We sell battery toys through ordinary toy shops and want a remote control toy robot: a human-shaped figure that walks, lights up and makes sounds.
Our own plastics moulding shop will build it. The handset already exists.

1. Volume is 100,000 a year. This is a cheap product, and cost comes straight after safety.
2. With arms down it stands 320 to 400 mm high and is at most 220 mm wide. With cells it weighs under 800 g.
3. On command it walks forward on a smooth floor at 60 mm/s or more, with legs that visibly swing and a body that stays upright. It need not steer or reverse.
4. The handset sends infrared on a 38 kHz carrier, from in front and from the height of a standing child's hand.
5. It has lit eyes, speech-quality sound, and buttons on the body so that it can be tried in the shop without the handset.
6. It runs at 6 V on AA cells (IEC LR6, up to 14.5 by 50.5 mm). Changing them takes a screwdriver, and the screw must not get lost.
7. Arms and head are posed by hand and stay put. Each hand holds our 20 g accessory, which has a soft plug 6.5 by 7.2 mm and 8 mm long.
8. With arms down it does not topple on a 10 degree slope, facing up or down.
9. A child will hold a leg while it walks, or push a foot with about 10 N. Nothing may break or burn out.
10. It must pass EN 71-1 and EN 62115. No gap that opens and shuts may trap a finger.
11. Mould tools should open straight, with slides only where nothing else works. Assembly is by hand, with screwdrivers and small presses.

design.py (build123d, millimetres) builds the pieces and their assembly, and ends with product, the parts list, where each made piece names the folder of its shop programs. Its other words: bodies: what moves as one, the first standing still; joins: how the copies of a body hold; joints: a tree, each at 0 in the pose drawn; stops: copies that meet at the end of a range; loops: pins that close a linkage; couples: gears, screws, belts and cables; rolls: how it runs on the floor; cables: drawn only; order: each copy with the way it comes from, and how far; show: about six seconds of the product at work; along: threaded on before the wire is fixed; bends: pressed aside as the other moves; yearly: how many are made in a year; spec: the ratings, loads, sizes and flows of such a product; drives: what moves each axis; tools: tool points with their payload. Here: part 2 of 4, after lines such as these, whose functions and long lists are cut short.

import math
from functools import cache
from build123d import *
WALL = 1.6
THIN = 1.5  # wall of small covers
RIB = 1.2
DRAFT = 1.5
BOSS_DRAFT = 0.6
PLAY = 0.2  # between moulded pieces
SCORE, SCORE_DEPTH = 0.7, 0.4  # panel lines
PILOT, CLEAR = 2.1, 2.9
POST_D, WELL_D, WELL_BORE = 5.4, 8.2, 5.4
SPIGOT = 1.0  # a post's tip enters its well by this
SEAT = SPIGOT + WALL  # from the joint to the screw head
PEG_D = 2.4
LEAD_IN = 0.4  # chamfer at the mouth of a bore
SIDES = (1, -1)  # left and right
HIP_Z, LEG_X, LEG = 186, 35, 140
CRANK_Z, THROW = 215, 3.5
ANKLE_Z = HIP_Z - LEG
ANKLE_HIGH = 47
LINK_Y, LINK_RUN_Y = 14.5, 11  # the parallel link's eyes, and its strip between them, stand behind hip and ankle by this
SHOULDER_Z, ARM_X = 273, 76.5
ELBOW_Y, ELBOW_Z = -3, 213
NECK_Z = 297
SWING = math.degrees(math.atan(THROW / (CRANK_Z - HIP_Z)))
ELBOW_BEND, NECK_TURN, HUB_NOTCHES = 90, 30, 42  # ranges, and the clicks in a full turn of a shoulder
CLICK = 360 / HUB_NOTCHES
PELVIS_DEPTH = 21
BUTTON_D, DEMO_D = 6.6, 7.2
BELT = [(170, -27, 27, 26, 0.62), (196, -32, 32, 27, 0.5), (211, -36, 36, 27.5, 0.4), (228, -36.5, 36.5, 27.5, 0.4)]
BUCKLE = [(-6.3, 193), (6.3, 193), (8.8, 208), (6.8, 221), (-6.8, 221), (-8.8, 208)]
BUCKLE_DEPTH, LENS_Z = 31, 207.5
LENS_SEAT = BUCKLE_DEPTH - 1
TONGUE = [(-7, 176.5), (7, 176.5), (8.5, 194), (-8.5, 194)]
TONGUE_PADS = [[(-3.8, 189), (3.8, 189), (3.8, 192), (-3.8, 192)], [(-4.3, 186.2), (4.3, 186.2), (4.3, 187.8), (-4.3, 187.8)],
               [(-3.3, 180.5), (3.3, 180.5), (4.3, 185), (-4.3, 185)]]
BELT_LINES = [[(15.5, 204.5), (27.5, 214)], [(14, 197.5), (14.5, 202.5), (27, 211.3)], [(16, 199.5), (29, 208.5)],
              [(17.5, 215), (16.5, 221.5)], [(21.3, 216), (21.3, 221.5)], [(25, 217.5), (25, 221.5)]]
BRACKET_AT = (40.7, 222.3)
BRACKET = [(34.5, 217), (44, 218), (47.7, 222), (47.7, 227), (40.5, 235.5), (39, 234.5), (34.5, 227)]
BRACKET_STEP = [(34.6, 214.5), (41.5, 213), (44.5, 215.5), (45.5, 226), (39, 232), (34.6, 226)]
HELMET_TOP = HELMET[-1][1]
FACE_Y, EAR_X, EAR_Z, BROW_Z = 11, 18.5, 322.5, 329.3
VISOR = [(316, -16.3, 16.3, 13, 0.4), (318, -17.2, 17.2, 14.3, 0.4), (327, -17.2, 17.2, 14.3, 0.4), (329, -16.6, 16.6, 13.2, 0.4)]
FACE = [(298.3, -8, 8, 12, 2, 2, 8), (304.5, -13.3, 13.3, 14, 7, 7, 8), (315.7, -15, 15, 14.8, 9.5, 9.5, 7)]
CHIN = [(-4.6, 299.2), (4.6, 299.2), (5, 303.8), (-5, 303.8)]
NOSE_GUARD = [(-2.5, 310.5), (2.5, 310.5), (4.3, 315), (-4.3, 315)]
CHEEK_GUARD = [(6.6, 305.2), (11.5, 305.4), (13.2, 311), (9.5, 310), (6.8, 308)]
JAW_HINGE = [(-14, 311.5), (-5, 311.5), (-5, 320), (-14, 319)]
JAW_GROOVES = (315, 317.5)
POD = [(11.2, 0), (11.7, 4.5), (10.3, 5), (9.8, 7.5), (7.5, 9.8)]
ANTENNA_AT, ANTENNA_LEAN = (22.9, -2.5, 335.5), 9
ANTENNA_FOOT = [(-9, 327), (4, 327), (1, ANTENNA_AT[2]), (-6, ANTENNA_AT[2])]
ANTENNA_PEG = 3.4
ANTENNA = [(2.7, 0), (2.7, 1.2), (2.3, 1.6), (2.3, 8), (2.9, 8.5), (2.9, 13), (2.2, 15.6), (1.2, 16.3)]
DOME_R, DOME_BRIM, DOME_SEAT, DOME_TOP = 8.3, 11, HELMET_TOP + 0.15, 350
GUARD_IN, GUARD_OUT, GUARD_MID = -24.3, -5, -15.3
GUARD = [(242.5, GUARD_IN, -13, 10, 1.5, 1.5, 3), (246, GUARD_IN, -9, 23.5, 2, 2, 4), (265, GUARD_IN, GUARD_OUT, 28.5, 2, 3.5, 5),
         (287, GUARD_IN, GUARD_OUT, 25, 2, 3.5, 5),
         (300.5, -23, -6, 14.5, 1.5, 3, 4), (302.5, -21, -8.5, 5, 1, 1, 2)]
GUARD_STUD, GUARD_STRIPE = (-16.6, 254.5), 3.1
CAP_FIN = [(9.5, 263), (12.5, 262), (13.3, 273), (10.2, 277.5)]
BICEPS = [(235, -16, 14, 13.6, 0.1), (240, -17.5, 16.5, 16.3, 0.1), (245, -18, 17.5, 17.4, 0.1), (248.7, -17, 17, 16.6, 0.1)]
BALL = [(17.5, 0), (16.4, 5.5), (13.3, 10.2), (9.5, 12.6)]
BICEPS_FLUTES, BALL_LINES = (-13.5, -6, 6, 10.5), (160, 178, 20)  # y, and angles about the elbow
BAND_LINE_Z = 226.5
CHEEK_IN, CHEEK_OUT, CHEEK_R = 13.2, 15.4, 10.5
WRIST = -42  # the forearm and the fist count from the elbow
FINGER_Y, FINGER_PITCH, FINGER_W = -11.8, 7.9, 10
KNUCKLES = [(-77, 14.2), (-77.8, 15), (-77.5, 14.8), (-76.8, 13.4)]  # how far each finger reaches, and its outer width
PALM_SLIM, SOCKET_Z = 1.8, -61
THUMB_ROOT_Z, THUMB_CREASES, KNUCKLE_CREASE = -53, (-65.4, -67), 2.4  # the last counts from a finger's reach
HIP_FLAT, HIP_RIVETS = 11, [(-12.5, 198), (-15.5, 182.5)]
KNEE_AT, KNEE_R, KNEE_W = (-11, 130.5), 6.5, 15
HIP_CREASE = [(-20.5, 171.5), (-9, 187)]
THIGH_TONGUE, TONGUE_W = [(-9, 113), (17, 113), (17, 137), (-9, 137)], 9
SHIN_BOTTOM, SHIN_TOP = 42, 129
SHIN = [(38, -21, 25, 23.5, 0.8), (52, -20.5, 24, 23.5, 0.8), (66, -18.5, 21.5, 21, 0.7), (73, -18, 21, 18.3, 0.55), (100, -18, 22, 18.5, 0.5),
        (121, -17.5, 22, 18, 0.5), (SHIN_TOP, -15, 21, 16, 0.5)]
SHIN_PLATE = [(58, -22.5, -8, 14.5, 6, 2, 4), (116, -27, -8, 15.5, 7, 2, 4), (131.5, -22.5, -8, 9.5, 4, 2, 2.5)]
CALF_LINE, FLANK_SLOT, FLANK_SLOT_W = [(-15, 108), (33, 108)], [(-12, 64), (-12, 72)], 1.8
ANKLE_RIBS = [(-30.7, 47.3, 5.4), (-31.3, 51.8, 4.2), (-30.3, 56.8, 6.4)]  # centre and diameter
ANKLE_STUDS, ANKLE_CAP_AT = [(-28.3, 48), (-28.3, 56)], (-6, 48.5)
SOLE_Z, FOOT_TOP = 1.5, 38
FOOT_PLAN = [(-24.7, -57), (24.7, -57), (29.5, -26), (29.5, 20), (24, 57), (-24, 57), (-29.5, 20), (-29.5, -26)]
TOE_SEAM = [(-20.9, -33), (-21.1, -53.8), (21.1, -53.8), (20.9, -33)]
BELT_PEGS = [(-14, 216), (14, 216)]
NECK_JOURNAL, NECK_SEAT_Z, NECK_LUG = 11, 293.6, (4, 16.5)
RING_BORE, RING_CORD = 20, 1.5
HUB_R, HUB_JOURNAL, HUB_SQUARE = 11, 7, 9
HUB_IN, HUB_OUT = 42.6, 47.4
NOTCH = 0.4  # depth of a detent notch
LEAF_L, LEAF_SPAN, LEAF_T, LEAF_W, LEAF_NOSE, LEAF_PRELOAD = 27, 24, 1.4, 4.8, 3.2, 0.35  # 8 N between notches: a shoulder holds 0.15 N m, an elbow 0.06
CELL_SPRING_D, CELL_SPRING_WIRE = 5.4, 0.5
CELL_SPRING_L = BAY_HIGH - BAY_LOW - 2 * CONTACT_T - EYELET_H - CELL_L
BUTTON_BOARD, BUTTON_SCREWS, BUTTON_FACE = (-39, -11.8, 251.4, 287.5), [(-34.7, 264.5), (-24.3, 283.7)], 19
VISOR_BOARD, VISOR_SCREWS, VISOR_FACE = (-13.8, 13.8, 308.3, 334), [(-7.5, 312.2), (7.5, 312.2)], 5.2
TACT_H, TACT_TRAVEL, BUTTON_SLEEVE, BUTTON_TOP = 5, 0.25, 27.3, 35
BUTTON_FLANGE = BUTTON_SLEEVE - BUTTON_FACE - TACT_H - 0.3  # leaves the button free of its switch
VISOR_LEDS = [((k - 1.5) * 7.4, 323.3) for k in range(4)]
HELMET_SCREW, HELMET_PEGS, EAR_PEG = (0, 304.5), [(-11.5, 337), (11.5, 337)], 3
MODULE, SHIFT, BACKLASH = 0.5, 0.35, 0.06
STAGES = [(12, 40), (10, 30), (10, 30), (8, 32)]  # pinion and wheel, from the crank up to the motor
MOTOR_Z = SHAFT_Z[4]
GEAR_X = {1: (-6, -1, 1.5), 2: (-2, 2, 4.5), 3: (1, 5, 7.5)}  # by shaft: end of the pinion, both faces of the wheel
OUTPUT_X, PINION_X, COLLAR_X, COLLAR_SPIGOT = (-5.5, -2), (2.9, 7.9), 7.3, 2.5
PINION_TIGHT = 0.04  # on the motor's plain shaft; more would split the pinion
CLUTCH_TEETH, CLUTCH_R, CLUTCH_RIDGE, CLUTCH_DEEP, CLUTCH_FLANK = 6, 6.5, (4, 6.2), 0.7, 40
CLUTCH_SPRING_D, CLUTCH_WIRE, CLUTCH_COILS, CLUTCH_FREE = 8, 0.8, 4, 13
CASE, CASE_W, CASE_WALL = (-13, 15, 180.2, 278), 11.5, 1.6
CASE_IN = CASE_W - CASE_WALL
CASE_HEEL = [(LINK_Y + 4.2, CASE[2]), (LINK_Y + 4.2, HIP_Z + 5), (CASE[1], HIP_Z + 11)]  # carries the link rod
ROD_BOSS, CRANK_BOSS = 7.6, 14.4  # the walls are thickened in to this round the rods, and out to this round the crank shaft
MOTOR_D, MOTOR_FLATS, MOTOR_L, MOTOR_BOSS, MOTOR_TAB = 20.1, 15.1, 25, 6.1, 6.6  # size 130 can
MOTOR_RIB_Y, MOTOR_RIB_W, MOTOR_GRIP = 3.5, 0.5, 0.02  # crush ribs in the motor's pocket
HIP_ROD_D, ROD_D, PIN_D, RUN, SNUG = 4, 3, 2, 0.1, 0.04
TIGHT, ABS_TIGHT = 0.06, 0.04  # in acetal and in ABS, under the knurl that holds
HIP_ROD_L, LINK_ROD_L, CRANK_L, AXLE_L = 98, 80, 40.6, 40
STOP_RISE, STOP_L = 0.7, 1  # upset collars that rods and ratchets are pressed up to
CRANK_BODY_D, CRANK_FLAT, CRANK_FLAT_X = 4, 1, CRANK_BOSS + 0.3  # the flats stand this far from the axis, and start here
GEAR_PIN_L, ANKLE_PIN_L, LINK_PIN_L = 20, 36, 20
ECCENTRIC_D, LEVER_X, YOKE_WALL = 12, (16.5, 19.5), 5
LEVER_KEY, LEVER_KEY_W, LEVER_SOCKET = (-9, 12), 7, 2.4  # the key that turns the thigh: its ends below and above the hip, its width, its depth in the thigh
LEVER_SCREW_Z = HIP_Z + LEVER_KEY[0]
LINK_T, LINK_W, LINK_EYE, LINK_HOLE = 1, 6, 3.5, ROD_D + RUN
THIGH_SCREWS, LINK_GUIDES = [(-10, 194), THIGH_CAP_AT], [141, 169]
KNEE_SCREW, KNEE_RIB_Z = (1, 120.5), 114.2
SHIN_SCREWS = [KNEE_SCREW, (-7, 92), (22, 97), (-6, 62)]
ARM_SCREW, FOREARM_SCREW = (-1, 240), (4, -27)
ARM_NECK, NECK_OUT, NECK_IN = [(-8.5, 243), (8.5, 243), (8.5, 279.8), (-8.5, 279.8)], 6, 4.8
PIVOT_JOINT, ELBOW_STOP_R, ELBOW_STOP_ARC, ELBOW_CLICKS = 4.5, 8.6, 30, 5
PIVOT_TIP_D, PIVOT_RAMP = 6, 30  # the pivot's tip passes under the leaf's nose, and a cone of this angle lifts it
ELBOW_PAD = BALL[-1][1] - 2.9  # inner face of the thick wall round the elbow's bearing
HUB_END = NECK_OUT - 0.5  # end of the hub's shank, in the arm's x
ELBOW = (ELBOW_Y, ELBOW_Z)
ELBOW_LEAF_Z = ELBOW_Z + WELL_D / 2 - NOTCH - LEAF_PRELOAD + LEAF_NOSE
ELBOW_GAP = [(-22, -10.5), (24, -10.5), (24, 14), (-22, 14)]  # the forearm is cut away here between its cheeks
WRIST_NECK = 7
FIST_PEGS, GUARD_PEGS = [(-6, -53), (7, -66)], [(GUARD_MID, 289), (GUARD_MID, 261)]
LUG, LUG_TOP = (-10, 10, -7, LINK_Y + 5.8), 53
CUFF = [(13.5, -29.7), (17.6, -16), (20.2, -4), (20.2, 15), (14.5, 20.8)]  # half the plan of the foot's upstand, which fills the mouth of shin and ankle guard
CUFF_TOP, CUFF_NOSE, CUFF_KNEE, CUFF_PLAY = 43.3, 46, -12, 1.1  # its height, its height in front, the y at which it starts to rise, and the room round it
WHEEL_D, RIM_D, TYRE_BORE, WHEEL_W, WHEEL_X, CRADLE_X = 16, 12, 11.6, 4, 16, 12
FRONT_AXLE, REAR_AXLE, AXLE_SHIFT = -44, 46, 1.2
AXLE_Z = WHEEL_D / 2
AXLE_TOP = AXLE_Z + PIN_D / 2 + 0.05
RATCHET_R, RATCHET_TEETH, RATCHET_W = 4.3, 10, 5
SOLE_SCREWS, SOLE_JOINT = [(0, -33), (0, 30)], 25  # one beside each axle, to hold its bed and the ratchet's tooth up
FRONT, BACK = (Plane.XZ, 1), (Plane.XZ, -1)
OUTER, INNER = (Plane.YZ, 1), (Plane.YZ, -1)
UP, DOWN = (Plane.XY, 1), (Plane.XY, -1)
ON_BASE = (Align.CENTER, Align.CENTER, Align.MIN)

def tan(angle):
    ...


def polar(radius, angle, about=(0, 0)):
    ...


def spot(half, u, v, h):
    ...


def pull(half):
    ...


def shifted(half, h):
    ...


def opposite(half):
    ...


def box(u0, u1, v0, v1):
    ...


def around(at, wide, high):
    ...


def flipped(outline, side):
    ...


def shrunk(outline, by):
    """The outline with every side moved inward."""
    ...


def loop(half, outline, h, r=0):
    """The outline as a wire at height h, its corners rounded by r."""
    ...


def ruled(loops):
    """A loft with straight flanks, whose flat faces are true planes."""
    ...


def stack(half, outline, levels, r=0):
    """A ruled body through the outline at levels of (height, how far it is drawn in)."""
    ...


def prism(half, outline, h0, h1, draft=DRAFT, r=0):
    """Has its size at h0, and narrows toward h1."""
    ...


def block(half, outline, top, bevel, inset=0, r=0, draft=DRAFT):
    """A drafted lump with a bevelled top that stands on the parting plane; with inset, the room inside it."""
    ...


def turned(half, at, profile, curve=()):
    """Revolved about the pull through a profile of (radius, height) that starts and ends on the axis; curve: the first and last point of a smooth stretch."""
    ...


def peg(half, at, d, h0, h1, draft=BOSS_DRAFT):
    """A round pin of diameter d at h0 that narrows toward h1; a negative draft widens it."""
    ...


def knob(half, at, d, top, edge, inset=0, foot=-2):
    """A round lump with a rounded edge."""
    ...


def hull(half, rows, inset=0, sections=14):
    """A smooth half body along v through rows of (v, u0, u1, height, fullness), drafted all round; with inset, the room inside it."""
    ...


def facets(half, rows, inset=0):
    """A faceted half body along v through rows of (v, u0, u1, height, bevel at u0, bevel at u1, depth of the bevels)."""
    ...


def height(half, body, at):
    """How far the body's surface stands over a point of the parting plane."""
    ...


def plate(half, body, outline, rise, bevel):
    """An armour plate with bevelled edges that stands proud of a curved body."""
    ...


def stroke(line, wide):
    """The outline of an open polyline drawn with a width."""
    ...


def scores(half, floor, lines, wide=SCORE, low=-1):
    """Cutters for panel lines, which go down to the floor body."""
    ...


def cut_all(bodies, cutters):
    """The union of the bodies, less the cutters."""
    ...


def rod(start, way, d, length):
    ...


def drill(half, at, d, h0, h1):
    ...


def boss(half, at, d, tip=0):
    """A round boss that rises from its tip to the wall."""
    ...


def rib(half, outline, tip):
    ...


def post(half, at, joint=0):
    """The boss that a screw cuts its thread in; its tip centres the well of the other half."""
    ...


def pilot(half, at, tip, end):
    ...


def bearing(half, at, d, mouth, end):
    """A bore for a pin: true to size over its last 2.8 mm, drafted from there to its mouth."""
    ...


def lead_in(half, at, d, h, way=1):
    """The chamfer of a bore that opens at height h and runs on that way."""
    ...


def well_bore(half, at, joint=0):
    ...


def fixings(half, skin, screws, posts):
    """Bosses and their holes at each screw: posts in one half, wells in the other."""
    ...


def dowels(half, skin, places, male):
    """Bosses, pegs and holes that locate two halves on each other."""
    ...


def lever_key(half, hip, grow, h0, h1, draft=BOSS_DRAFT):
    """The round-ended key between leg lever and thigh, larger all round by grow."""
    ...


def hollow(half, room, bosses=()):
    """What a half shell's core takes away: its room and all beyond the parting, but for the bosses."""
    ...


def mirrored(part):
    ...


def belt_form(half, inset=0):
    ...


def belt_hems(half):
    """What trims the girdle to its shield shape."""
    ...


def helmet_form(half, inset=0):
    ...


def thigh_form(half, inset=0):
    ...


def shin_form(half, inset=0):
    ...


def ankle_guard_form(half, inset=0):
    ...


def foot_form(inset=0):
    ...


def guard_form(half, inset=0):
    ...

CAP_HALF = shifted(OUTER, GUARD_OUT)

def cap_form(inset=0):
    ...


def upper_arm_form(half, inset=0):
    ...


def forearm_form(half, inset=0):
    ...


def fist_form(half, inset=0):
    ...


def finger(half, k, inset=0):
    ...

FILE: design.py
def button(d):
    """Stands on the switch's plunger at z = 0; its skirt lands on the switch's body after 0.5 mm."""
    flange, top = BUTTON_FLANGE, BUTTON_TOP - BUTTON_FACE - TACT_H
    with BuildPart() as cap:
        with BuildSketch(Plane.XZ):
            with BuildLine():
                Polyline((d / 2 - 0.08, top - 1.3), (d / 2, flange), (d / 2 + 0.65, flange), (d / 2 + 0.65, flange - 1), (3.1, flange - 1),
                         (3.05, -1),
                         (2, -1), (1.97, 0), (1.3, 0), (1.2, top - 2), (0, top - 2), (0, top))
                TangentArc((0, top), (d / 2 - 0.08, top - 1.3), tangent=(1, 0))
            make_face()
        revolve(axis=Axis.Z)
    return cap.part


def make_chest_button():
    return button(BUTTON_D)


def make_demo_button():
    with BuildPart() as cap:
        add(button(DEMO_D))
        with Locations((0, 0, BUTTON_TOP - BUTTON_FACE - TACT_H)):
            Cylinder(0.55, 1.4, mode=Mode.SUBTRACT)  # dimple
    return cap.part


def lens_outline():
    return shrunk(BUCKLE, 1.9)


def belt_half(half):
    front = half is FRONT
    with BuildPart() as belt:
        add(belt_form(half))
        if front:
            add(plate(half, belt.part, TONGUE, 2, 1))
            add(scores(half, [hull(half, BELT, SCORE_DEPTH, 8)], [flipped(line, side) for line in BELT_LINES for side in SIDES], low=15),
                mode=Mode.SUBTRACT)
            add([plate(half, belt.part, o, 0.5, 0.4) for o in TONGUE_PADS])
        add(hollow(half, belt_form(half, WALL), [boss(half, at, 4, PELVIS_DEPTH) for at in BELT_PEGS]), mode=Mode.SUBTRACT)
        add(belt_hems(half), mode=Mode.SUBTRACT)
        add([peg(half, at, PEG_D, PELVIS_DEPTH + 0.5, PELVIS_DEPTH - 2, 1) for at in BELT_PEGS])
        for side in SIDES:
            at = flipped([BRACKET_AT], side)[0]
            add([prism(half, flipped(BRACKET, side), 0, 2.2, 3, 0.8), prism(half, flipped(BRACKET_STEP, side), 0, 3.8, 3, 0.8),
                 knob(half, at, WELL_D, 7.3, 0.8, foot=0)])
            if front:
                add([knob(half, at, 4.4, 9, 1.2, foot=6), peg(half, at, POST_D, -SPIGOT, 1, -BOSS_DRAFT)])
            add(pilot(half, at, -SPIGOT, 7) if front else well_bore(half, at), mode=Mode.SUBTRACT)
        if front:
            add([prism(half, lens_outline(), LENS_SEAT, 34, 0), prism(half, shrunk(lens_outline(), 1.2), 27, 34, 0)], mode=Mode.SUBTRACT)
    return belt.part


def make_belt_front():
    return belt_half(FRONT)


def make_belt_back():
    return belt_half(BACK)


def make_belt_lens():
    with BuildPart() as lens:
        add(prism(FRONT, shrunk(lens_outline(), 0.08), LENS_SEAT, LENS_SEAT + 1.4))
        with BuildSketch(Plane.XZ.offset(LENS_SEAT + 1.4)):  # rings that spread the light
            with Locations((0, LENS_Z)):
                for r in (10.6, 8.2, 5.8, 3.4):
                    Circle(r)
                    Circle(r - 1.1, mode=Mode.SUBTRACT)
                Circle(1.2)
            Polygon(*shrunk(lens_outline(), 1.1), align=None, mode=Mode.INTERSECT)
        extrude(amount=0.4)
    return lens.part


# ---- Head
LAND = shifted(FRONT, FACE_Y)


def helmet_collar():
    """Journal with the O-ring's groove, and the flange that the torso traps."""
    groove, low = NECK_JOURNAL + PLAY - 0.83 * RING_CORD, NECK_SEAT_Z - 0.2
    profile = [(0, low - 2.2), (13.3, low - 1.8), (13.3, low - 0.1), (NECK_JOURNAL, low), (NECK_JOURNAL, low + 0.8), (groove, low + 0.85),
               (groove, low + 2.85), (NECK_JOURNAL, low + 2.9), (NECK_JOURNAL, NECK_Z + 1.2), (0, NECK_Z + 1.2)]
    return turned(UP, (0, 0), profile)


def helmet_openings():
    ears = [rod((side * (EAR_X - 4), 0, EAR_Z), (side, 0, 0), EAR_PEG + 0.05, 6) for side in SIDES]
    return [*ears, rod((0, 0, NECK_SEAT_Z - 4), (0, 0, 1), 16.4, 10), rod((0, 0, HELMET_TOP - 4), (0, 0, 1), 15, 6)]


def helmet_windows():
    return [drill(FRONT, at, 3.2, FACE_Y - WALL - 0.3, FACE_Y + 2) for at in VISOR_LEDS]


def helmet_half(half):
    front = half is FRONT
    with BuildPart() as helmet:
        add(helmet_form(half))
        bosses, holes = fixings(half, helmet.part, [HELMET_SCREW], front)
        stubs, pegs, sockets = dowels(half, helmet.part, HELMET_PEGS, front)
        add(helmet_collar())
        if front:  # pads that locate visor and face plate, and posts for the board
            add([prism(LAND, box(-14.3, 14.3, VISOR[0][0] + THIN + 0.2, VISOR[-1][0] - THIN - 0.2), -0.5, 0.8),
                 prism(LAND, [(-6, 300.3), (6, 300.3), (10.5, 306), (-10.5, 306)], -0.5, 0.8)])
            bosses += [boss(half, at, POST_D, VISOR_FACE) for at in VISOR_SCREWS]
            holes += [pilot(half, at, VISOR_FACE, FACE_Y + 0.5) for at in VISOR_SCREWS] + helmet_windows()
        else:
            add(prism(half, box(-NECK_LUG[0], NECK_LUG[0], NECK_SEAT_Z - 2, NECK_SEAT_Z - 0.35), 12, NECK_LUG[1], 0.5))  # neck stop
        add(hollow(half, helmet_form(half, WALL), bosses + stubs), mode=Mode.SUBTRACT)
        add(holes + sockets + helmet_openings(), mode=Mode.SUBTRACT)
        if front:
            add(pegs)
    return helmet.part


def make_helmet_front():
    return helmet_half(FRONT)


def make_helmet_back():
    return helmet_half(BACK)


def make_visor():
    with BuildPart() as visor:
        add(hull(LAND, VISOR, 0, 8))
        for low, high in ((VISOR[0][0] + 0.4, 320), (326.6, VISOR[-1][0] - 0.4)):  # frame below and above the eye slot
            add(hull(LAND, [(low, -15.8, 15.8, 15, 0.5), (high, -15.8, 15.8, 15, 0.5)], 0, 2))
        add(hollow(LAND, [hull(LAND, VISOR, THIN, 8)]), mode=Mode.SUBTRACT)
    return visor.part


def make_face_plate():
    with BuildPart() as face:
        add(facets(LAND, FACE))
        skin = face.part
        add([plate(LAND, skin, outline, 0.9, 0.7) for outline in (CHIN, NOSE_GUARD)])
        add([plate(LAND, skin, flipped(CHEEK_GUARD, side), 0.9, 0.5) for side in SIDES])
        add(hollow(LAND, [facets(LAND, FACE, THIN)]), mode=Mode.SUBTRACT)
    return face.part


def ear_pod_room(half, inset):
    r, top = POD[1][0] - inset, POD[-1][1] - inset
    return [turned(half, (0, EAR_Z), [(0, -1), (r + 0.1, -1), (r, 4.6 - inset), (POD[2][0] - inset, 5 - inset),
                                      (POD[3][0] - inset, POD[3][1] - inset / 2), (POD[4][0] - inset / 2, top), (0, top + 0.4)])]


def ear_pod(side):
    half, at = shifted((Plane.YZ, side), EAR_X), (0, EAR_Z)
    with BuildPart() as pod:
        add(turned(half, at, [(0, 0), (POD[1][0] + 0.15, 0), *POD[1:], (0, POD[-1][1] + 0.4)]))
        add(stack(half, JAW_HINGE, [(0, 0), (2.8, 0.1), (3.6, 0.9)]))
        add([prism(half, around((JAW_HINGE[0][0] - 1, z), 2 + 2 * SCORE_DEPTH, SCORE), -0.5, 4.5, -DRAFT) for z in JAW_GROOVES], mode=Mode.SUBTRACT)
        if side > 0:
            add(stack(half, ANTENNA_FOOT, [(0, 0), (5.6, 0.12), (7.4, 1.1)]))
        add(ear_pod_room(half, THIN), mode=Mode.SUBTRACT)
        add(peg(half, at, EAR_PEG + 0.15, 9, -2.3))
        if side > 0:
            add(antenna_socket(), mode=Mode.SUBTRACT)
    return pod.part


def antenna_socket(length=8):
    return rod(Vector(ANTENNA_AT) - (0, 0, 6), (0, 0, 1), ANTENNA_PEG, length)


def make_left_ear_pod():
    return ear_pod(1)


def make_right_ear_pod():
    return ear_pod(-1)


def make_antenna():
    with BuildPart() as antenna:
        with BuildSketch(Plane.XZ.rotated((0, -ANTENNA_LEAN, 0))):
            Polygon((0, -1), (ANTENNA[0][0], -1), *ANTENNA[1:], (0, ANTENNA[-1][1]), align=None)
        revolve(axis=Axis((0, 0, 0), Vector(0, 0, 1).rotate(Axis.Y, -ANTENNA_LEAN)))
        split(bisect_by=Plane.XY)
        Cylinder(ANTENNA_PEG / 2 - 0.05, 4.5, align=(Align.CENTER, Align.CENTER, Align.MAX))  # peg
    return antenna.part


def make_receiver_dome():
    brim, top = DOME_SEAT, DOME_TOP
    with BuildPart() as cover:
        with BuildSketch(Plane.XZ):
            with BuildLine():
                Polyline((DOME_R, brim + 1.6), (DOME_BRIM - 0.8, brim + 1.3), (DOME_BRIM - 0.02, brim + 0.8), (DOME_BRIM, brim), (7.45, brim),
                         (7.4, brim - 2), (6.2, brim - 2), (6.1, brim + 1.8))
                TangentArc((0, top), (DOME_R, brim + 1.6), tangent=(1, 0))
                TangentArc((0, top - THIN), (6.1, brim + 1.8), tangent=(1, 0))
                Line((0, top), (0, top - THIN))
            make_face()
        revolve(axis=Axis.Z)
    return cover.part


# ---- Arm
def guard_openings(half):
    """Room for the hub's square shank and for the biceps."""
    shank = prism(half, box(GUARD_IN - 2, GUARD_OUT + 2, SHOULDER_Z - HUB_SQUARE / 2 - 0.2, SHOULDER_Z + HUB_SQUARE / 2 + 0.2), -3,
                  HUB_SQUARE / 2 + 0.1, 0.8)
    return [shank, turned(UP, (0, 0), [(0, 236), (18.6, 236), (18.6, 249), (0, 249.6)])]


@cache
def guard_half(half):
    x, z = GUARD_STUD
    with BuildPart() as guard:
        add(guard_form(half))
        skin = guard.part
        stubs, pegs, sockets = dowels(half, skin, GUARD_PEGS, half is FRONT)
        stripes = [[(x + side * 2, z + 3), (GUARD_MID + side * (GUARD_STRIPE - 0.6), 275), (GUARD_MID + side * GUARD_STRIPE, GUARD[-1][0] + 2.5)]
                   for side in SIDES]
        floor = guard_form(half, 0.6)
        add(scores(half, floor, stripes, 1.9) + peg(half, GUARD_STUD, 9, 15, 35, -2).cut(*floor).solids(), mode=Mode.SUBTRACT)
        level = height(half, skin, GUARD_STUD)
        add([knob(half, GUARD_STUD, 6, level + 0.8, 0.8, foot=20), knob(half, GUARD_STUD, 3, level + 1.6, 0.8, foot=21)])
        add(hollow(half, guard_form(half, WALL), stubs), mode=Mode.SUBTRACT)
        add(sockets + guard_openings(half), mode=Mode.SUBTRACT)
        if pegs:
            add(pegs)
    return guard.part


def make_pegged_guard_half():
    """Front of the left shoulder guard, back of the right one."""
    return guard_half(FRONT)


def make_plain_guard_half():
    return guard_half(BACK)


def cap_opening():
    return prism(CAP_HALF, box(ARM_NECK[0][0] - 0.5, ARM_NECK[1][0] + 0.5, 245, 253), -3, NECK_OUT - GUARD_OUT + 0.2, 1)


def make_shoulder_cap():
    half, tip = CAP_HALF, HUB_END - SPIGOT - GUARD_OUT
    with BuildPart() as cap:
        add(cap_form())
        skin = cap.part
        add([plate(half, skin, flipped(CAP_FIN, side), 1.3, 0.6) for side in SIDES])
        ribs = [rib(half, around((side * 6.5, 267), RIB, 22), NECK_OUT - GUARD_OUT) for side in SIDES]  # press the upper arm's neck
        add(hollow(half, cap_form(WALL), [*ribs, boss(half, (0, SHOULDER_Z), POST_D, tip)]), mode=Mode.SUBTRACT)
        add([cap_opening(), pilot(half, (0, SHOULDER_Z), tip, height(half, skin, (0, SHOULDER_Z)) - WALL)], mode=Mode.SUBTRACT)
    return cap.part


def notches(radius, angles, deep=NOTCH):
    """V notches of 90 degrees at these angles round the origin."""
    return [[polar(radius - deep, a), polar(1.5, a - 45, polar(radius - deep, a)), polar(1.5, a + 45, polar(radius - deep, a))] for a in angles]


def make_shoulder_hub():
    """Along z, which counts from the torso's middle."""
    shoulder, end = ARM_X + GUARD_IN, ARM_X + HUB_END
    with BuildPart() as hub:
        with BuildSketch(Plane.XY.offset(HUB_IN)):
            rim = [p for k in range(HUB_NOTCHES) for r, a in ((HUB_R, -2.1), (HUB_R - NOTCH, 0), (HUB_R, 2.1)) for p in [polar(r, k * CLICK + a)]]
            Polygon(*rim, align=None)
        extrude(amount=HUB_OUT - HUB_IN)
        add([peg(UP, (0, 0), 2 * HUB_JOURNAL, HUB_OUT, shoulder),
             prism(UP, around((0, 0), HUB_SQUARE + 0.15, HUB_SQUARE + 0.15), shoulder, end, 0.5, 1.2)])
        core = [(0, HUB_IN - 0.01), (8.4, HUB_IN - 0.01), (8.3, HUB_OUT - 2), (5.1, HUB_OUT - 2), (5, shoulder - 2),
                (WELL_BORE / 2 + 0.26, shoulder - 2), (WELL_BORE / 2, end - SEAT), (CLEAR / 2, end - SEAT),
                (CLEAR / 2, end - SPIGOT), (POST_D / 2 + 0.08, end - SPIGOT), (POST_D / 2 + 0.2, end + 0.1), (0, end + 0.1)]
        add(turned(UP, (0, 0), core), mode=Mode.SUBTRACT)
    return hub.part


def make_detent_leaf():
    """Its back lies on y = 0, its nose points to -y."""
    rise, half = LEAF_NOSE - LEAF_T, LEAF_L / 2
    with BuildPart() as leaf:
        with BuildSketch():
            Polygon((-half, 0), (-half, -LEAF_T), (-rise, -LEAF_T), (0, -LEAF_NOSE), (rise, -LEAF_T), (half, -LEAF_T), (half, 0), (1.2, 0), (0, -1.2),
                    (-1.2, 0), align=None)
        extrude(amount=LEAF_W / 2, both=True)
    return leaf.part


def curved_bar(half, about, middle_angle, arc, wide, h0, h1):
    """Lies on the circle of the elbow's stop, with round ends."""
    path = Edge.make_three_point_arc(*(spot(half, *polar(ELBOW_STOP_R, middle_angle + a * arc / 2, about), h0) for a in (-1, 0, 1)))
    return Solid.extrude(Face(Wire([path]).offset_2d(wide / 2)), pull(half) * (h1 - h0))


def upper_arm_windows(half):
    """For the hub's shank, the elbow's pivot and the lug that ends the elbow's range."""
    neck, sweep = NECK_OUT if half is OUTER else NECK_IN, ELBOW_BEND + ELBOW_STOP_ARC - 2 * math.degrees(PLAY / ELBOW_STOP_R)
    return [prism(half, around((0, SHOULDER_Z), HUB_SQUARE - 0.1, HUB_SQUARE - 0.1), neck - 2.2, neck + 1, 0),
            drill(half, ELBOW, WELL_D + 0.55, ELBOW_PAD - 0.5, 14), curved_bar(half, ELBOW, -90, sweep, PEG_D + 2 * PLAY, ELBOW_PAD - 0.5, 14)]


@cache
def upper_arm_half(half):
    with BuildPart() as arm:
        add(upper_arm_form(half))
        bosses, holes = fixings(half, arm.part, [ARM_SCREW], half is OUTER)
        floor = upper_arm_form(half, SCORE_DEPTH)[1:]
        flutes = [[(y - 0.3, BICEPS[0][0] + 1), (1.2 * y, BICEPS[-1][0] - 1.1)] for y in BICEPS_FLUTES]
        rings = [[polar(r, a, ELBOW) for r in (12.5, 19)] for a in BALL_LINES]
        add(scores(half, floor, [*flutes, *rings, [(-20, BAND_LINE_Z), (20, BAND_LINE_Z)]]), mode=Mode.SUBTRACT)
        bosses += [rib(half, around((ELBOW_Y + side * (LEAF_SPAN / 2 + 3), ELBOW_LEAF_Z - 0.75), 6, 3.9), 0) for side in SIDES]  # leaf seats
        bosses.append(boss(half, ELBOW, 26, ELBOW_PAD))
        add(hollow(half, upper_arm_form(half, WALL), bosses), mode=Mode.SUBTRACT)
        holes.append(prism(half, box(ELBOW_Y - LEAF_L / 2 - 0.15, ELBOW_Y + LEAF_L / 2 + 0.15, ELBOW_LEAF_Z - LEAF_T - 0.1, ELBOW_LEAF_Z), -1,
                           LEAF_W / 2 + 0.15, 0))
        add(holes + upper_arm_windows(half), mode=Mode.SUBTRACT)
    return arm.part


def forearm_openings(half):
    """Room for the elbow ball, and the way in for the wrist."""
    ball = [peg(half, (0, 0), 2 * BALL[0][0] + 1.6, -3, CHEEK_IN, 1), prism(half, ELBOW_GAP, -3.2, CHEEK_IN, 1)]
    return [*ball, rod((0, -12.5, -11), (0, 1, 0), 25, 9.5),
            prism(half, box(-WRIST_NECK - 0.25, WRIST_NECK + 0.25, WRIST - 2, WRIST + 3), -3, WRIST_NECK + 0.1)]


@cache
def forearm_half(half):
    outer = half is OUTER
    with BuildPart() as forearm:
        add(forearm_form(half))
        bosses, holes = fixings(half, forearm.part, [FOREARM_SCREW], outer)
        add(hollow(half, forearm_form(half, WALL), bosses), mode=Mode.SUBTRACT)
        add([*forearm_openings(half), prism(half, ELBOW_GAP, -3.2, 22, 1)], mode=Mode.SUBTRACT)
        with BuildSketch(half[0].offset(half[1] * CHEEK_IN)):  # cheek
            Circle(CHEEK_R)
            Polygon((-CHEEK_R + 1, -4), (-4, -15), (12, -15), (CHEEK_R, -1), align=None)
        extrude(amount=half[1] * (CHEEK_OUT - CHEEK_IN))
        add(knob(half, (0, 0), 15, CHEEK_OUT + 1.9, 1.3, foot=CHEEK_IN + 1))
        add(curved_bar(half, (0, 0), ELBOW_BEND / 2 - 90, ELBOW_STOP_ARC, PEG_D, CHEEK_IN - 2.9, CHEEK_IN + 1))  # stop lug
        if outer:  # the pivot, notched for the detent
            ramp, root = (WELL_D - PIVOT_TIP_D) / 2 / tan(PIVOT_RAMP) - PIVOT_JOINT, CHEEK_IN + 1
            pivot = [(0, -PIVOT_JOINT), (PIVOT_TIP_D / 2, -PIVOT_JOINT), (WELL_D / 2, ramp), (WELL_D / 2 + (root - ramp) * tan(BOSS_DRAFT), root), (0, root)]
            add([turned(half, (0, 0), pivot), peg(half, (0, 0), POST_D, -PIVOT_JOINT - SPIGOT, 0, -BOSS_DRAFT)])
            holes += [prism(half, v, -PIVOT_JOINT - 0.5, CHEEK_IN - 3, 0)
                      for v in notches(WELL_D / 2, [90 + k * ELBOW_BEND / (ELBOW_CLICKS - 1) for k in range(ELBOW_CLICKS)])]
            holes.append(pilot(half, (0, 0), -PIVOT_JOINT - SPIGOT, CHEEK_OUT))
        else:
            add(peg(half, (0, 0), WELL_D, PIVOT_JOINT, CHEEK_IN + 1, -BOSS_DRAFT))
            holes.append(well_bore(half, (0, 0), PIVOT_JOINT))
        add(holes, mode=Mode.SUBTRACT)
    return forearm.part


def fist_socket(half):
    """Takes the grip of a weapon."""
    return prism(half, box(-22, -13, SOCKET_Z - 3.3, SOCKET_Z + 3.3), -3, 3.6)


@cache
def fist_half(half):
    with BuildPart() as fist:
        add(fist_form(half))
        stubs, pegs, sockets = dowels(half, fist.part, FIST_PEGS, half is OUTER)
        if half is INNER:
            floor = fist_form(half, SCORE_DEPTH)
            lines = [[(-20, THUMB_ROOT_Z), (-14.5, THUMB_ROOT_Z)], *([(-9.5, z), (2, z)] for z in THUMB_CREASES)]
            add(scores(half, [floor[0], floor[2]], lines), mode=Mode.SUBTRACT)
        for k, (tip, _) in enumerate(KNUCKLES):
            y, z = FINGER_Y + k * FINGER_PITCH, tip + KNUCKLE_CREASE
            creases = scores(half, [finger(half, k, SCORE_DEPTH)], [[(y - 2, z), (y + 2, z)]], low=5) if k and half is OUTER else []
            add(cut_all([finger(half, k)], creases))
        add(prism(half, box(-10, 10, WRIST + WALL + 0.25, WRIST + 4.3), -1.2, 10, 1))  # wrist flange
        add(hollow(half, fist_form(half, WALL), stubs), mode=Mode.SUBTRACT)
        add([*sockets, fist_socket(half)], mode=Mode.SUBTRACT)
        if pegs:
            add(pegs)
    return fist.part


# ---- Leg
def thigh_opening(half):
    """The parallel link leaves by the tongue."""
    return prism(half, box(LINK_RUN_Y - 4, LINK_RUN_Y + 4, 110, 117), -3, 2)


def thigh_windows(half):
    knee = drill(half, KNEE_SCREW, (POST_D if half is OUTER else WELL_D) + 0.3, TONGUE_W - 2.2, TONGUE_W + 1)
    if half is OUTER:
        return [knee]
    socket = lever_key(half, HIP_Z, 0.06, HIP_FLAT - LEVER_SOCKET, HIP_FLAT + 1, -BOSS_DRAFT)
    return [knee, socket, drill(half, (0, LEVER_SCREW_Z), CLEAR, 5, HIP_FLAT), drill(half, (0, HIP_Z), HIP_ROD_D + 0.8, 5, HIP_FLAT),
            prism(half, around((LINK_Y, HIP_Z), 4.2, 7), 8, HIP_FLAT + 1, 0, 2)]


def link_guide(half, z):
    """A notched rib. The two halves' notches close round the link and keep its upper eye in line with the link rod."""
    notch = prism(half, around((LINK_RUN_Y, z), LINK_W + 0.5, 4), LINK_T / 2 + 0.3, -0.5, -10)
    return rib(half, box(LINK_RUN_Y - LINK_W / 2 - 2.2, 24, z - RIB / 2, z + RIB / 2), 0) - notch


@cache
def thigh_half(half):
    outer = half is OUTER
    with BuildPart() as thigh:
        add(thigh_form(half))
        skin = thigh.part
        bosses, holes = fixings(half, skin, THIGH_SCREWS, outer)
        floor = thigh_form(half, SCORE_DEPTH)
        lines = [[(-25, 160), (-21.2, 160), (-17, 153.5), (-3 if outer else -12, 155)]] + [HIP_CREASE if outer else [(-19, 173.5), (-7, 173.5)]]
        add(scores(half, [floor[0], floor[3], floor[4]], lines), mode=Mode.SUBTRACT)
        if outer:
            add([knob(half, at, 2.4, height(half, skin, at) + 1.3, 1, foot=1) for at in HIP_RIVETS])
            bosses.append(boss(half, (0, HIP_Z), 7, 2))  # takes the hip rod's end
            holes += [bearing(half, (0, HIP_Z), HIP_ROD_D + RUN, 1, HIP_ROD_L / 2 - LEG_X + 0.4), lead_in(half, (0, HIP_Z), HIP_ROD_D + RUN, 2)]
        else:
            bosses.append(lever_key(half, HIP_Z, WALL, HIP_FLAT - LEVER_SOCKET - WALL, HIP_FLAT, -BOSS_DRAFT))  # round the lever's socket
        bosses += [link_guide(half, z) for z in LINK_GUIDES]
        add(hollow(half, thigh_form(half, WALL), bosses), mode=Mode.SUBTRACT)
        add([*holes, thigh_opening(half), *thigh_windows(half)], mode=Mode.SUBTRACT)
    return thigh.part


def cuff_plan(inset=0):
    return shrunk(CUFF + flipped(CUFF, -1)[::-1], inset)


def cuff_room(half):
    """What the front of the foot's cuff sweeps in shin and ankle guard."""
    front, top = CUFF[0][1] - 0.8, CUFF_NOSE - ANKLE_HIGH + ANKLE_Z + 0.7
    side = [(front, 30), (CUFF_KNEE, 30), (CUFF_KNEE, top - CUFF_KNEE * tan(SWING) - 1.5), (front, top - front * tan(SWING))]
    return (prism(half, side, -3, 25, 0.8) & prism(UP, cuff_plan(-CUFF_PLAY), 25, 55, 0)).solid()


def shin_openings(half):
    """Open below for the foot's lug and cuff, and above for the thigh."""
    tongue = prism(half, box(THIGH_TONGUE[0][0] - 0.12, THIGH_TONGUE[1][0] + 0.12, SHIN_TOP - 4, THIGH_TONGUE[2][1]), -3, TONGUE_W + 0.05)
    return [prism(half, box(-28, 32, 30, SHIN_BOTTOM), -3, 30, 0.8), cuff_room(half), tongue, peg(half, KNEE_AT, 2 * KNEE_R + 1, -3, 20)]


def shin_window(half):
    return drill(half, ANKLE_CAP_AT, 3.05, 20.5, 25)

@cache
def shin_half(half):
    with BuildPart() as shin:
        add(shin_form(half))
        bosses, holes = fixings(half, shin.part, SHIN_SCREWS, half is OUTER)
        floor = shin_form(half, SCORE_DEPTH)
        add(scores(half, floor, [CALF_LINE]) + scores(half, floor, [FLANK_SLOT], FLANK_SLOT_W), mode=Mode.SUBTRACT)
        bosses.append(rib(half, around((0, KNEE_RIB_Z), 70, RIB), 0) - prism(half, THIGH_TONGUE, -0.5, TONGUE_W))  # grips the thigh's tongue
        bosses.append(boss(half, (0, ANKLE_Z), 6, LUG[1] + 0.1))  # takes the ankle pin's end
        bosses += [rib(half, stroke([(0, ANKLE_Z), end], RIB), LUG[1] + 0.6) for end in (SHIN_SCREWS[-1], (28, ANKLE_Z + 9))]  # brace it
        add(hollow(half, shin_form(half, WALL), bosses), mode=Mode.SUBTRACT)
        holes += [bearing(half, (0, ANKLE_Z), ROD_D, LUG[1], ANKLE_PIN_L / 2 + 0.3), lead_in(half, (0, ANKLE_Z), ROD_D + 0.1, LUG[1] + 0.1)]  # snug on the pin
        add([*holes, *shin_openings(half), shin_window(half)], mode=Mode.SUBTRACT)
    return shin.part


def shin_envelope(half):
    return [hull(half, SHIN[:4], -0.22, 8), facets(half, SHIN_PLATE, -0.22)]


def ankle_guard_half(half):
    with BuildPart() as guard:
        add(ankle_guard_form(half))
        add([knob(half, (y, z), d, 16.5, 0.8) for y, z, d in ANKLE_RIBS])
        add([knob(half, at, 5.6, 21, 2.3) for at in ANKLE_STUDS] + [knob(half, ANKLE_CAP_AT, 14, 27.3, 1.5)])
        add(hollow(half, ankle_guard_form(half, WALL) + shin_envelope(half)), mode=Mode.SUBTRACT)
        add(cuff_room(half), mode=Mode.SUBTRACT)
        add(drill(half, ANKLE_CAP_AT, 3, 21, 25))  # peg
    return guard.part


def make_ankle_guard_left_half():
    return ankle_guard_half(OUTER)


def make_ankle_guard_right_half():
    return ankle_guard_half(INNER)


def make_left_upper_arm_outer():
    return upper_arm_half(OUTER)


def make_right_upper_arm_outer():
    return mirrored(upper_arm_half(OUTER))


def make_left_upper_arm_inner():
    return upper_arm_half(INNER)


def make_right_upper_arm_inner():
    return mirrored(upper_arm_half(INNER))


def make_left_forearm_outer():
    return forearm_half(OUTER)


def make_right_forearm_outer():
    return mirrored(forearm_half(OUTER))


def make_left_forearm_inner():
    return forearm_half(INNER)


def make_right_forearm_inner():
    return mirrored(forearm_half(INNER))


def make_left_fist_outer():
    return fist_half(OUTER)


def make_right_fist_outer():
    return mirrored(fist_half(OUTER))


def make_left_fist_inner():
    return fist_half(INNER)


def make_right_fist_inner():
    return mirrored(fist_half(INNER))


def make_left_thigh_outer():
    return thigh_half(OUTER)


def make_right_thigh_outer():
    return mirrored(thigh_half(OUTER))


def make_left_thigh_inner():
    return thigh_half(INNER)


def make_right_thigh_inner():
    return mirrored(thigh_half(INNER))


def make_left_shin_outer():
    return shin_half(OUTER)


def make_right_shin_outer():
    return mirrored(shin_half(OUTER))


def make_left_shin_inner():
    return shin_half(INNER)


def make_right_shin_inner():
    return mirrored(shin_half(INNER))


# ---- Foot
def foot_upstands(inset=0):
    """The lug for ankle and link pins, and the cuff round it, which leaves under the rocking shin a recess too shallow for a fingertip."""
    front, foot = CUFF[0][1], 30 - inset / 2
    side = [(front - 3, 20), (30, 20), (30, CUFF_TOP), (CUFF_KNEE, CUFF_TOP), (front + 5, CUFF_NOSE), (front - 3, CUFF_NOSE)]
    cuff = prism(UP, cuff_plan(inset), foot, LUG_TOP, 0.8, 4 - inset) & prism(OUTER, shrunk(side, inset), -25, 25, 0)
    return [prism(UP, shrunk(box(*LUG), inset), 31, LUG_TOP - inset, 0.8, 3 - inset), cuff.solid()]


def foot_pin_holes(side):
    return [drill((Plane.YZ, side), (y, ANKLE_HIGH), d, 6.5, 14) for y, d in ((0, ROD_D + RUN), (LINK_Y, ROD_D - ABS_TIGHT))]


def foot_link_slot():
    return prism(UP, box(-LINK_T / 2 - 0.3, LINK_T / 2 + 0.3, LINK_RUN_Y - LINK_W / 2 - 1.2, LINK_Y + LINK_EYE + 0.25), LUG_TOP - 2.3, LUG_TOP + 1, 0)


def make_foot_cover():
    with BuildPart() as foot:
        add(foot_form())
        skin = foot.part
        add(scores(UP, foot_form(SCORE_DEPTH), [TOE_SEAM], low=20), mode=Mode.SUBTRACT)
        add(foot_upstands())
        ribs = [rib(UP, around((side * CRADLE_X, y + math.copysign(6, y)), RIB, 30), AXLE_TOP)
                for side in SIDES for y in (FRONT_AXLE, REAR_AXLE)]  # bear on the axles
        add(cut_all([*foot_form(THIN), *foot_upstands(THIN)], ribs + [post(UP, at, SOLE_JOINT) for at in SOLE_SCREWS]), mode=Mode.SUBTRACT)
        pilots = [pilot(UP, at, SOLE_JOINT - SPIGOT, height(UP, skin, at) - 2.5) for at in SOLE_SCREWS]
        add([*pilots, foot_link_slot(), *foot_pin_holes(1), *foot_pin_holes(-1)], mode=Mode.SUBTRACT)
    return foot.part


def sole_window():
    """Under the ratchet's fixed tooth, so that the mould needs no slide."""
    return prism(UP, box(-RATCHET_W / 2 - 0.5, RATCHET_W / 2 + 0.5, REAR_AXLE - RATCHET_R - 2.1, REAR_AXLE - RATCHET_R + 0.6), 0, AXLE_Z - 0.45, 0.6)


def make_sole():
    top, tooth = SOLE_Z + THIN, REAR_AXLE - RATCHET_R - PLAY
    with BuildPart() as sole:
        add(prism(UP, shrunk(FOOT_PLAN, THIN + 0.15), SOLE_Z, top, 3))
        for y, slot in ((FRONT_AXLE, 0), (REAR_AXLE, AXLE_SHIFT)):
            for side in SIDES:
                add(prism(UP, around((side * CRADLE_X, y - slot / 2), 1.7, 9), top, AXLE_TOP, BOSS_DRAFT))
                add(prism(UP, around((side * (WHEEL_X + WHEEL_W / 2 - 0.4), y - slot / 2), WHEEL_W + 2.2, 14.2 + slot), 0, top + 0.5, 0),
                    mode=Mode.SUBTRACT)
            with BuildSketch(Plane.YZ):  # the axle's bed
                with Locations((y - slot / 2, AXLE_Z + 1)):
                    RectangleRounded(PIN_D + 0.1 + slot, PIN_D + 2.1, 1)
            extrude(amount=CRADLE_X + 1.5, both=True, mode=Mode.SUBTRACT)
        with BuildSketch(Plane.YZ):  # the tooth that the ratchet wheel jams on
            Polygon((tooth - 5.5, top), (tooth - 1.7, top), (tooth - 1.7, AXLE_Z - 0.45), (tooth, AXLE_Z - 0.45), (tooth, AXLE_Z + 0.2),
                    (tooth - 1.7, AXLE_Z + 1), (tooth - 3.5, AXLE_Z + 1), align=None)
        extrude(amount=1.5, both=True)
        add(sole_window(), mode=Mode.SUBTRACT)
        add([peg(DOWN, at, WELL_D, -SOLE_JOINT, -top + 0.5, -BOSS_DRAFT) for at in SOLE_SCREWS])
        add([well_bore(DOWN, at, -SOLE_JOINT) for at in SOLE_SCREWS], mode=Mode.SUBTRACT)
    return sole.part


def wheel(d, flange):
    """Its rim starts at z = 0; the hub reaches in to the axle's bed."""
    hub, r = CRADLE_X + 1.1 - WHEEL_X, d / 2
    with BuildPart() as part:
        with BuildSketch(Plane.XZ):
            rim = [(r + flange, -0.9), (r + flange, 0), (r, 0)] if flange else [(r, 0)]
            Polygon(((PIN_D - TIGHT) / 2, hub + LEAD_IN), ((PIN_D - TIGHT) / 2 + LEAD_IN, hub), (2.3, hub), (2.35, rim[0][1]), *rim,
                    (r, WHEEL_W), (r - 1.3, WHEEL_W), (r - 1.4, 1.3), (2.35, 1.3), (2.3, WHEEL_W), ((PIN_D - TIGHT) / 2, WHEEL_W), align=None)
        revolve(axis=Axis.Z)
    return part.part


def make_front_wheel():
    return wheel(WHEEL_D, 0)


def make_rear_wheel():
    return wheel(RIM_D, 0.8)


def make_tyre():
    with BuildPart() as tyre:
        Cylinder(WHEEL_D / 2, WHEEL_W, align=ON_BASE)
        fillet(tyre.edges().filter_by(GeomType.CIRCLE), 0.6)
        Cylinder(TYRE_BORE / 2, WHEEL_W, align=ON_BASE, mode=Mode.SUBTRACT)
    return tyre.part


def make_ratchet_wheel():
    pitch = 360 / RATCHET_TEETH
    with BuildPart() as ratchet:
        with BuildSketch():
            Polygon(*[polar(r, (k + a) * pitch) for k in range(RATCHET_TEETH)
                      for r, a in ((RATCHET_R - 1.3, 0.23), (RATCHET_R, 0.33), (RATCHET_R, 0.67), (RATCHET_R - 1.3, 0.77))], align=None)
            Circle((PIN_D - TIGHT) / 2, mode=Mode.SUBTRACT)
        extrude(amount=RATCHET_W / 2, both=True)
        add(lead_in(UP, (0, 0), PIN_D - TIGHT, -RATCHET_W / 2), mode=Mode.SUBTRACT)
    return ratchet.part


# ---- Drive. Round pieces are built along z, which is the robot's x
def gear_outline(teeth, shift, phase):
    """Involute teeth of 20 degrees with the middle of one at phase."""
    pitch = MODULE * teeth / 2
    base, tip, root = pitch * math.cos(math.radians(20)), pitch + MODULE * (1 + shift), pitch - MODULE * (1.25 - shift)
    involute = lambda r: math.tan(a := math.acos(min(base / r, 1))) - a
    thick = MODULE * (math.pi / 2 + 2 * shift * tan(20)) - BACKLASH
    wide = lambda r: math.degrees(thick / 2 / pitch + involute(pitch) - involute(r))
    low, edges = max(base, root), []
    for k in range(teeth):
        at = lambda r, side, step=k: polar(r, phase + step * 360 / teeth + side * wide(r))
        edges += [Edge.make_three_point_arc(at(low, side), at((low + tip) / 2, side), at(tip, side)) for side in (-1, 1)]
        edges += [Edge.make_line(at(tip, -1), at(tip, 1)), Edge.make_line(at(root, 1), at(root, -1, k + 1))]
        edges += [Edge.make_line(at(root, side), at(low, side)) for side in (-1, 1) if low > root]
    return Face(Wire(edges))


def pinion_teeth(stage, z0, z1):
    return Solid.extrude(gear_outline(STAGES[stage][0], SHIFT, -90), (0, 0, z1 - z0)).moved(Pos(0, 0, z0))


def wheel_teeth(stage, z0, z1):
    teeth = STAGES[stage][1]
    return Solid.extrude(gear_outline(teeth, -SHIFT, 90 + 180 / teeth), (0, 0, z1 - z0)).moved(Pos(0, 0, z0))


def compound_gear(shaft):
    end, face, back = GEAR_X[shaft]
    with BuildPart() as gear:
        add([pinion_teeth(shaft - 1, end, face), wheel_teeth(shaft, face, back)])
        if shaft == 1:
            add(drill(UP, (0, 0), 3.9, back, GEAR_X[2][2] + 0.3))  # spacer
        with BuildSketch(Plane.XY.offset(back)):  # web
            Circle(5.5)
            Circle(2.3, mode=Mode.SUBTRACT)
        extrude(amount=-1, mode=Mode.SUBTRACT)
        Cylinder((PIN_D + 0.1) / 2, 30, mode=Mode.SUBTRACT)
    return gear.part


def make_first_gear():
    return compound_gear(3)


def make_second_gear():
    return compound_gear(2)


def make_third_gear():
    return compound_gear(1)


def make_motor_pinion():
    with BuildPart() as pinion:
        add(pinion_teeth(3, *PINION_X))
        Cylinder((PIN_D - PINION_TIGHT) / 2, 30, mode=Mode.SUBTRACT)
    return pinion.part


def clutch_teeth(play=0):
    """Radial ridges, which ride out of their grooves at CLUTCH_SLIP."""
    foot, top, wide = OUTPUT_X[0] - 0.2, OUTPUT_X[0] + CLUTCH_DEEP + play, 1.5 + 2 * play
    land = wide - (top - foot) / tan(CLUTCH_FLANK)
    ridge = prism(OUTER, [(-wide, foot), (wide, foot), (land, top), (-land, top)], CLUTCH_RIDGE[0] - 5 * play, CLUTCH_RIDGE[1] + 5 * play, 0)
    return [ridge.rotate(Axis.Z, k * 360 / CLUTCH_TEETH) for k in range(CLUTCH_TEETH)]


def make_output_gear():
    with BuildPart() as gear:
        add([wheel_teeth(0, *OUTPUT_X), peg(UP, (0, 0), CLUTCH_SPRING_D - 2 * CLUTCH_WIRE - 0.2, OUTPUT_X[1], OUTPUT_X[1] + 3)])
        with BuildSketch(Plane.XY.offset(OUTPUT_X[1])):  # web
            Circle(7.8)
            Circle(CLUTCH_SPRING_D / 2 + 0.4, mode=Mode.SUBTRACT)
        extrude(amount=-1.2, mode=Mode.SUBTRACT)
        add(clutch_teeth(0.03), mode=Mode.SUBTRACT)
        Cylinder((CRANK_BODY_D + RUN) / 2, 30, mode=Mode.SUBTRACT)
        add(lead_in(UP, (0, 0), CRANK_BODY_D + RUN, OUTPUT_X[0]), mode=Mode.SUBTRACT)
    return gear.part


def make_clutch_plate():
    with BuildPart() as clutch:
        add([drill(UP, (0, 0), 2 * CLUTCH_R, OUTPUT_X[0] - 1.8, OUTPUT_X[0]), drill(UP, (0, 0), 6.4, 0.2 - CASE_IN, OUTPUT_X[0] - 1),
             *clutch_teeth()])
        Cylinder((ROD_D - TIGHT) / 2, 30, mode=Mode.SUBTRACT)
        add(lead_in(UP, (0, 0), ROD_D - TIGHT - 0.2, OUTPUT_X[0], -1), mode=Mode.SUBTRACT)
    return clutch.part


def make_spring_collar():
    with BuildPart() as collar:
        add([drill(UP, (0, 0), CLUTCH_SPRING_D + 0.6, COLLAR_X, CASE_IN - 0.2),
             peg(UP, (0, 0), CLUTCH_SPRING_D - 2 * CLUTCH_WIRE - 0.2, COLLAR_X, COLLAR_X - COLLAR_SPIGOT)])
        Cylinder((ROD_D - TIGHT) / 2, 30, mode=Mode.SUBTRACT)
        add(lead_in(UP, (0, 0), ROD_D - TIGHT - 0.2, COLLAR_X - COLLAR_SPIGOT), mode=Mode.SUBTRACT)
    return collar.part


def coil(d, wire, length):
    with BuildPart() as spring:
        Cylinder(d / 2, length, align=ON_BASE)
        Cylinder(d / 2 - wire, length, align=ON_BASE, mode=Mode.SUBTRACT)
    return spring.part


def make_clutch_spring():
    return coil(CLUTCH_SPRING_D, CLUTCH_WIRE, COLLAR_X - OUTPUT_X[1])


def make_cell_spring():
    return coil(CELL_SPRING_D, CELL_SPRING_WIRE, CELL_SPRING_L)


def make_eccentric():
    """The flat in its bore lies parallel to its throw, so that two alike, face to face on the shaft's flats, stand half a turn apart."""
    flange, end, r = LEVER_X[0] - PLAY, CRANK_L / 2, ECCENTRIC_D / 2
    with BuildPart() as eccentric:
        add(peg(UP, (0, 0), 6.4, flange - 1, CRANK_FLAT_X))
        add(turned(UP, (THROW, 0), [(0, flange - 1.1), (r + 1.2, flange - 1.1), (r + 1.2, flange), (r, flange), (r, end - 0.8), (r - 0.5, end), (0, end)]))
        add(peg(UP, (THROW, 0), ECCENTRIC_D - 3, end + 0.1, flange + 0.4, 1) - peg(UP, (0, 0), 6.4, flange, end + 1), mode=Mode.SUBTRACT)
        with BuildSketch():
            Circle((ROD_D - TIGHT) / 2)
            split(bisect_by=Plane.XZ.offset(-CRANK_FLAT))
        extrude(amount=end, mode=Mode.SUBTRACT)
        add(lead_in(UP, (0, 0), ROD_D - TIGHT - 0.2, CRANK_FLAT_X) & prism(UP, box(-3, 3, -3, CRANK_FLAT), 0, end, 0), mode=Mode.SUBTRACT)
    return eccentric.part


def make_leg_lever():
    """The hip axis is at the origin; the closed yoke for the eccentric lies toward +y."""
    yoke, slot, (drop, rise), face = CRANK_Z - HIP_Z, ECCENTRIC_D + PLAY, LEVER_KEY, LEG_X - HIP_FLAT
    hub, tip, core = CASE_W + STOP_L + PLAY, face + LEVER_SOCKET, LEVER_KEY_W / 2 - WALL
    with BuildPart() as lever:
        with BuildSketch(Plane.XY.offset(LEVER_X[0])):
            side = [(3.8, drop), (7, -2), (7, 12), (slot / 2 + 3.5, yoke - THROW)]
            Polygon(*side, *flipped(side, -1)[::-1], align=None)
            Circle(7.8)
            with Locations((0, drop)):
                Circle(3.9)
            with Locations((0, yoke)):
                SlotCenterToCenter(2 * THROW + 0.6, slot + 2 * YOKE_WALL, rotation=90)
                SlotCenterToCenter(2 * THROW + 0.6, slot, rotation=90, mode=Mode.SUBTRACT)
        extrude(amount=LEVER_X[1] - LEVER_X[0])
        add(turned(UP, (0, 0), [(0, hub), (3.4, hub), (3.5, LEVER_X[0]), (3.5, LEVER_X[1]), (7.5, LEVER_X[1]), (7.4, LEVER_X[1] + 0.7),
                                (4.3, LEVER_X[1] + 0.7), (4.25, face), (0, face)]))
        add([lever_key(UP, 0, 0, tip - LEAD_IN, LEVER_X[1], -BOSS_DRAFT), lever_key(UP, 0, 0, tip - LEAD_IN, tip, 30)])
        add([prism(UP, box(-core, core, *ends), tip + 0.1, LEVER_X[1], 1, 0.8) for ends in ((3.7, rise + 1.3), (drop + 2.7, -3.7))], mode=Mode.SUBTRACT)
        add([bearing(UP, (0, 0), HIP_ROD_D + RUN, CASE_W, tip + 0.1), lead_in(UP, (0, 0), HIP_ROD_D + RUN + 0.2, hub),
             pilot(DOWN, (0, drop), -tip, -LEVER_X[1] + 1.4)], mode=Mode.SUBTRACT)
    return lever.part


def motor_can(play, z0, z1, draft=0):
    """Its flats face up and down."""
    r, flat = MOTOR_D / 2 + play, MOTOR_FLATS / 2 + play
    return (peg(OUTER, (0, MOTOR_Z), 2 * r, z0, z1, draft) & prism(OUTER, around((0, MOTOR_Z), 30, 2 * flat), z0, z1, draft)).solid()


def case_form(half, inset=0):
    outline = [(CASE[0], CASE[2]), *CASE_HEEL, (CASE[1], CASE[3]), (CASE[0], CASE[3])]
    bodies = [block(half, outline, CASE_W, 0.6, inset, 4, 1)]
    grow = 0.3 + CASE_WALL - inset
    return bodies + ([motor_can(grow, CASE_IN - 1 - inset, CASE_IN + MOTOR_L + CASE_WALL - inset, 0.5)] if half is OUTER else [])


def motor_ribs():
    """Six crush ribs grip the can from its front end on, and so fix the pinion's centre distance."""
    def crush_rib(y, reach, turn):
        levels = ((CASE_IN + 0.2, 0.4), (CASE_IN + 1.8, -MOTOR_GRIP), (CASE_IN + MOTOR_L + 0.5, -MOTOR_GRIP))
        wide = lambda h: MOTOR_RIB_W / 2 + (h - CASE_IN) * tan(BOSS_DRAFT)
        ridge = ruled([loop(OUTER, box(y - wide(h), y + wide(h), reach + gap, reach + 1), h) for h, gap in levels])
        return ridge.rotate(Axis.X, turn).translate((0, 0, MOTOR_Z))

    on_flats = [crush_rib(side * MOTOR_RIB_Y, MOTOR_FLATS / 2, turn) for side in SIDES for turn in (0, 180)]
    return on_flats + [crush_rib(0, MOTOR_D / 2, turn) for turn in (90, 270)]


def case_windows(half):
    left = half is OUTER  # the rods are pressed in from the left: their knurls bite in that wall, and the right one is a transition fit
    rods = [((0, HIP_Z), HIP_ROD_D), ((LINK_Y, HIP_Z), ROD_D)]
    ways = [drill(half, at, d + (-ABS_TIGHT if left else SNUG), 6, CRANK_BOSS) for at, d in rods]
    ways += [lead_in(half, at, d, *((CASE_W, -1) if left else (ROD_BOSS, 1))) for at, d in rods]
    ways += [bearing(opposite(half), (0, CRANK_Z), ROD_D + RUN, -CRANK_BOSS - 0.1, 0.1 - CASE_IN), lead_in(half, (0, CRANK_Z), ROD_D + RUN, CASE_IN)]
    if left:  # the motor's rear bearing and terminals
        end = CASE_IN + MOTOR_L
        ways += [drill(half, (0, MOTOR_Z), MOTOR_BOSS + 0.1, end - 0.5, end + 3),
                 *(drill(half, (y, MOTOR_Z), 3.2, end - 0.5, end + 3) for y in (-MOTOR_TAB, MOTOR_TAB))]
    return ways
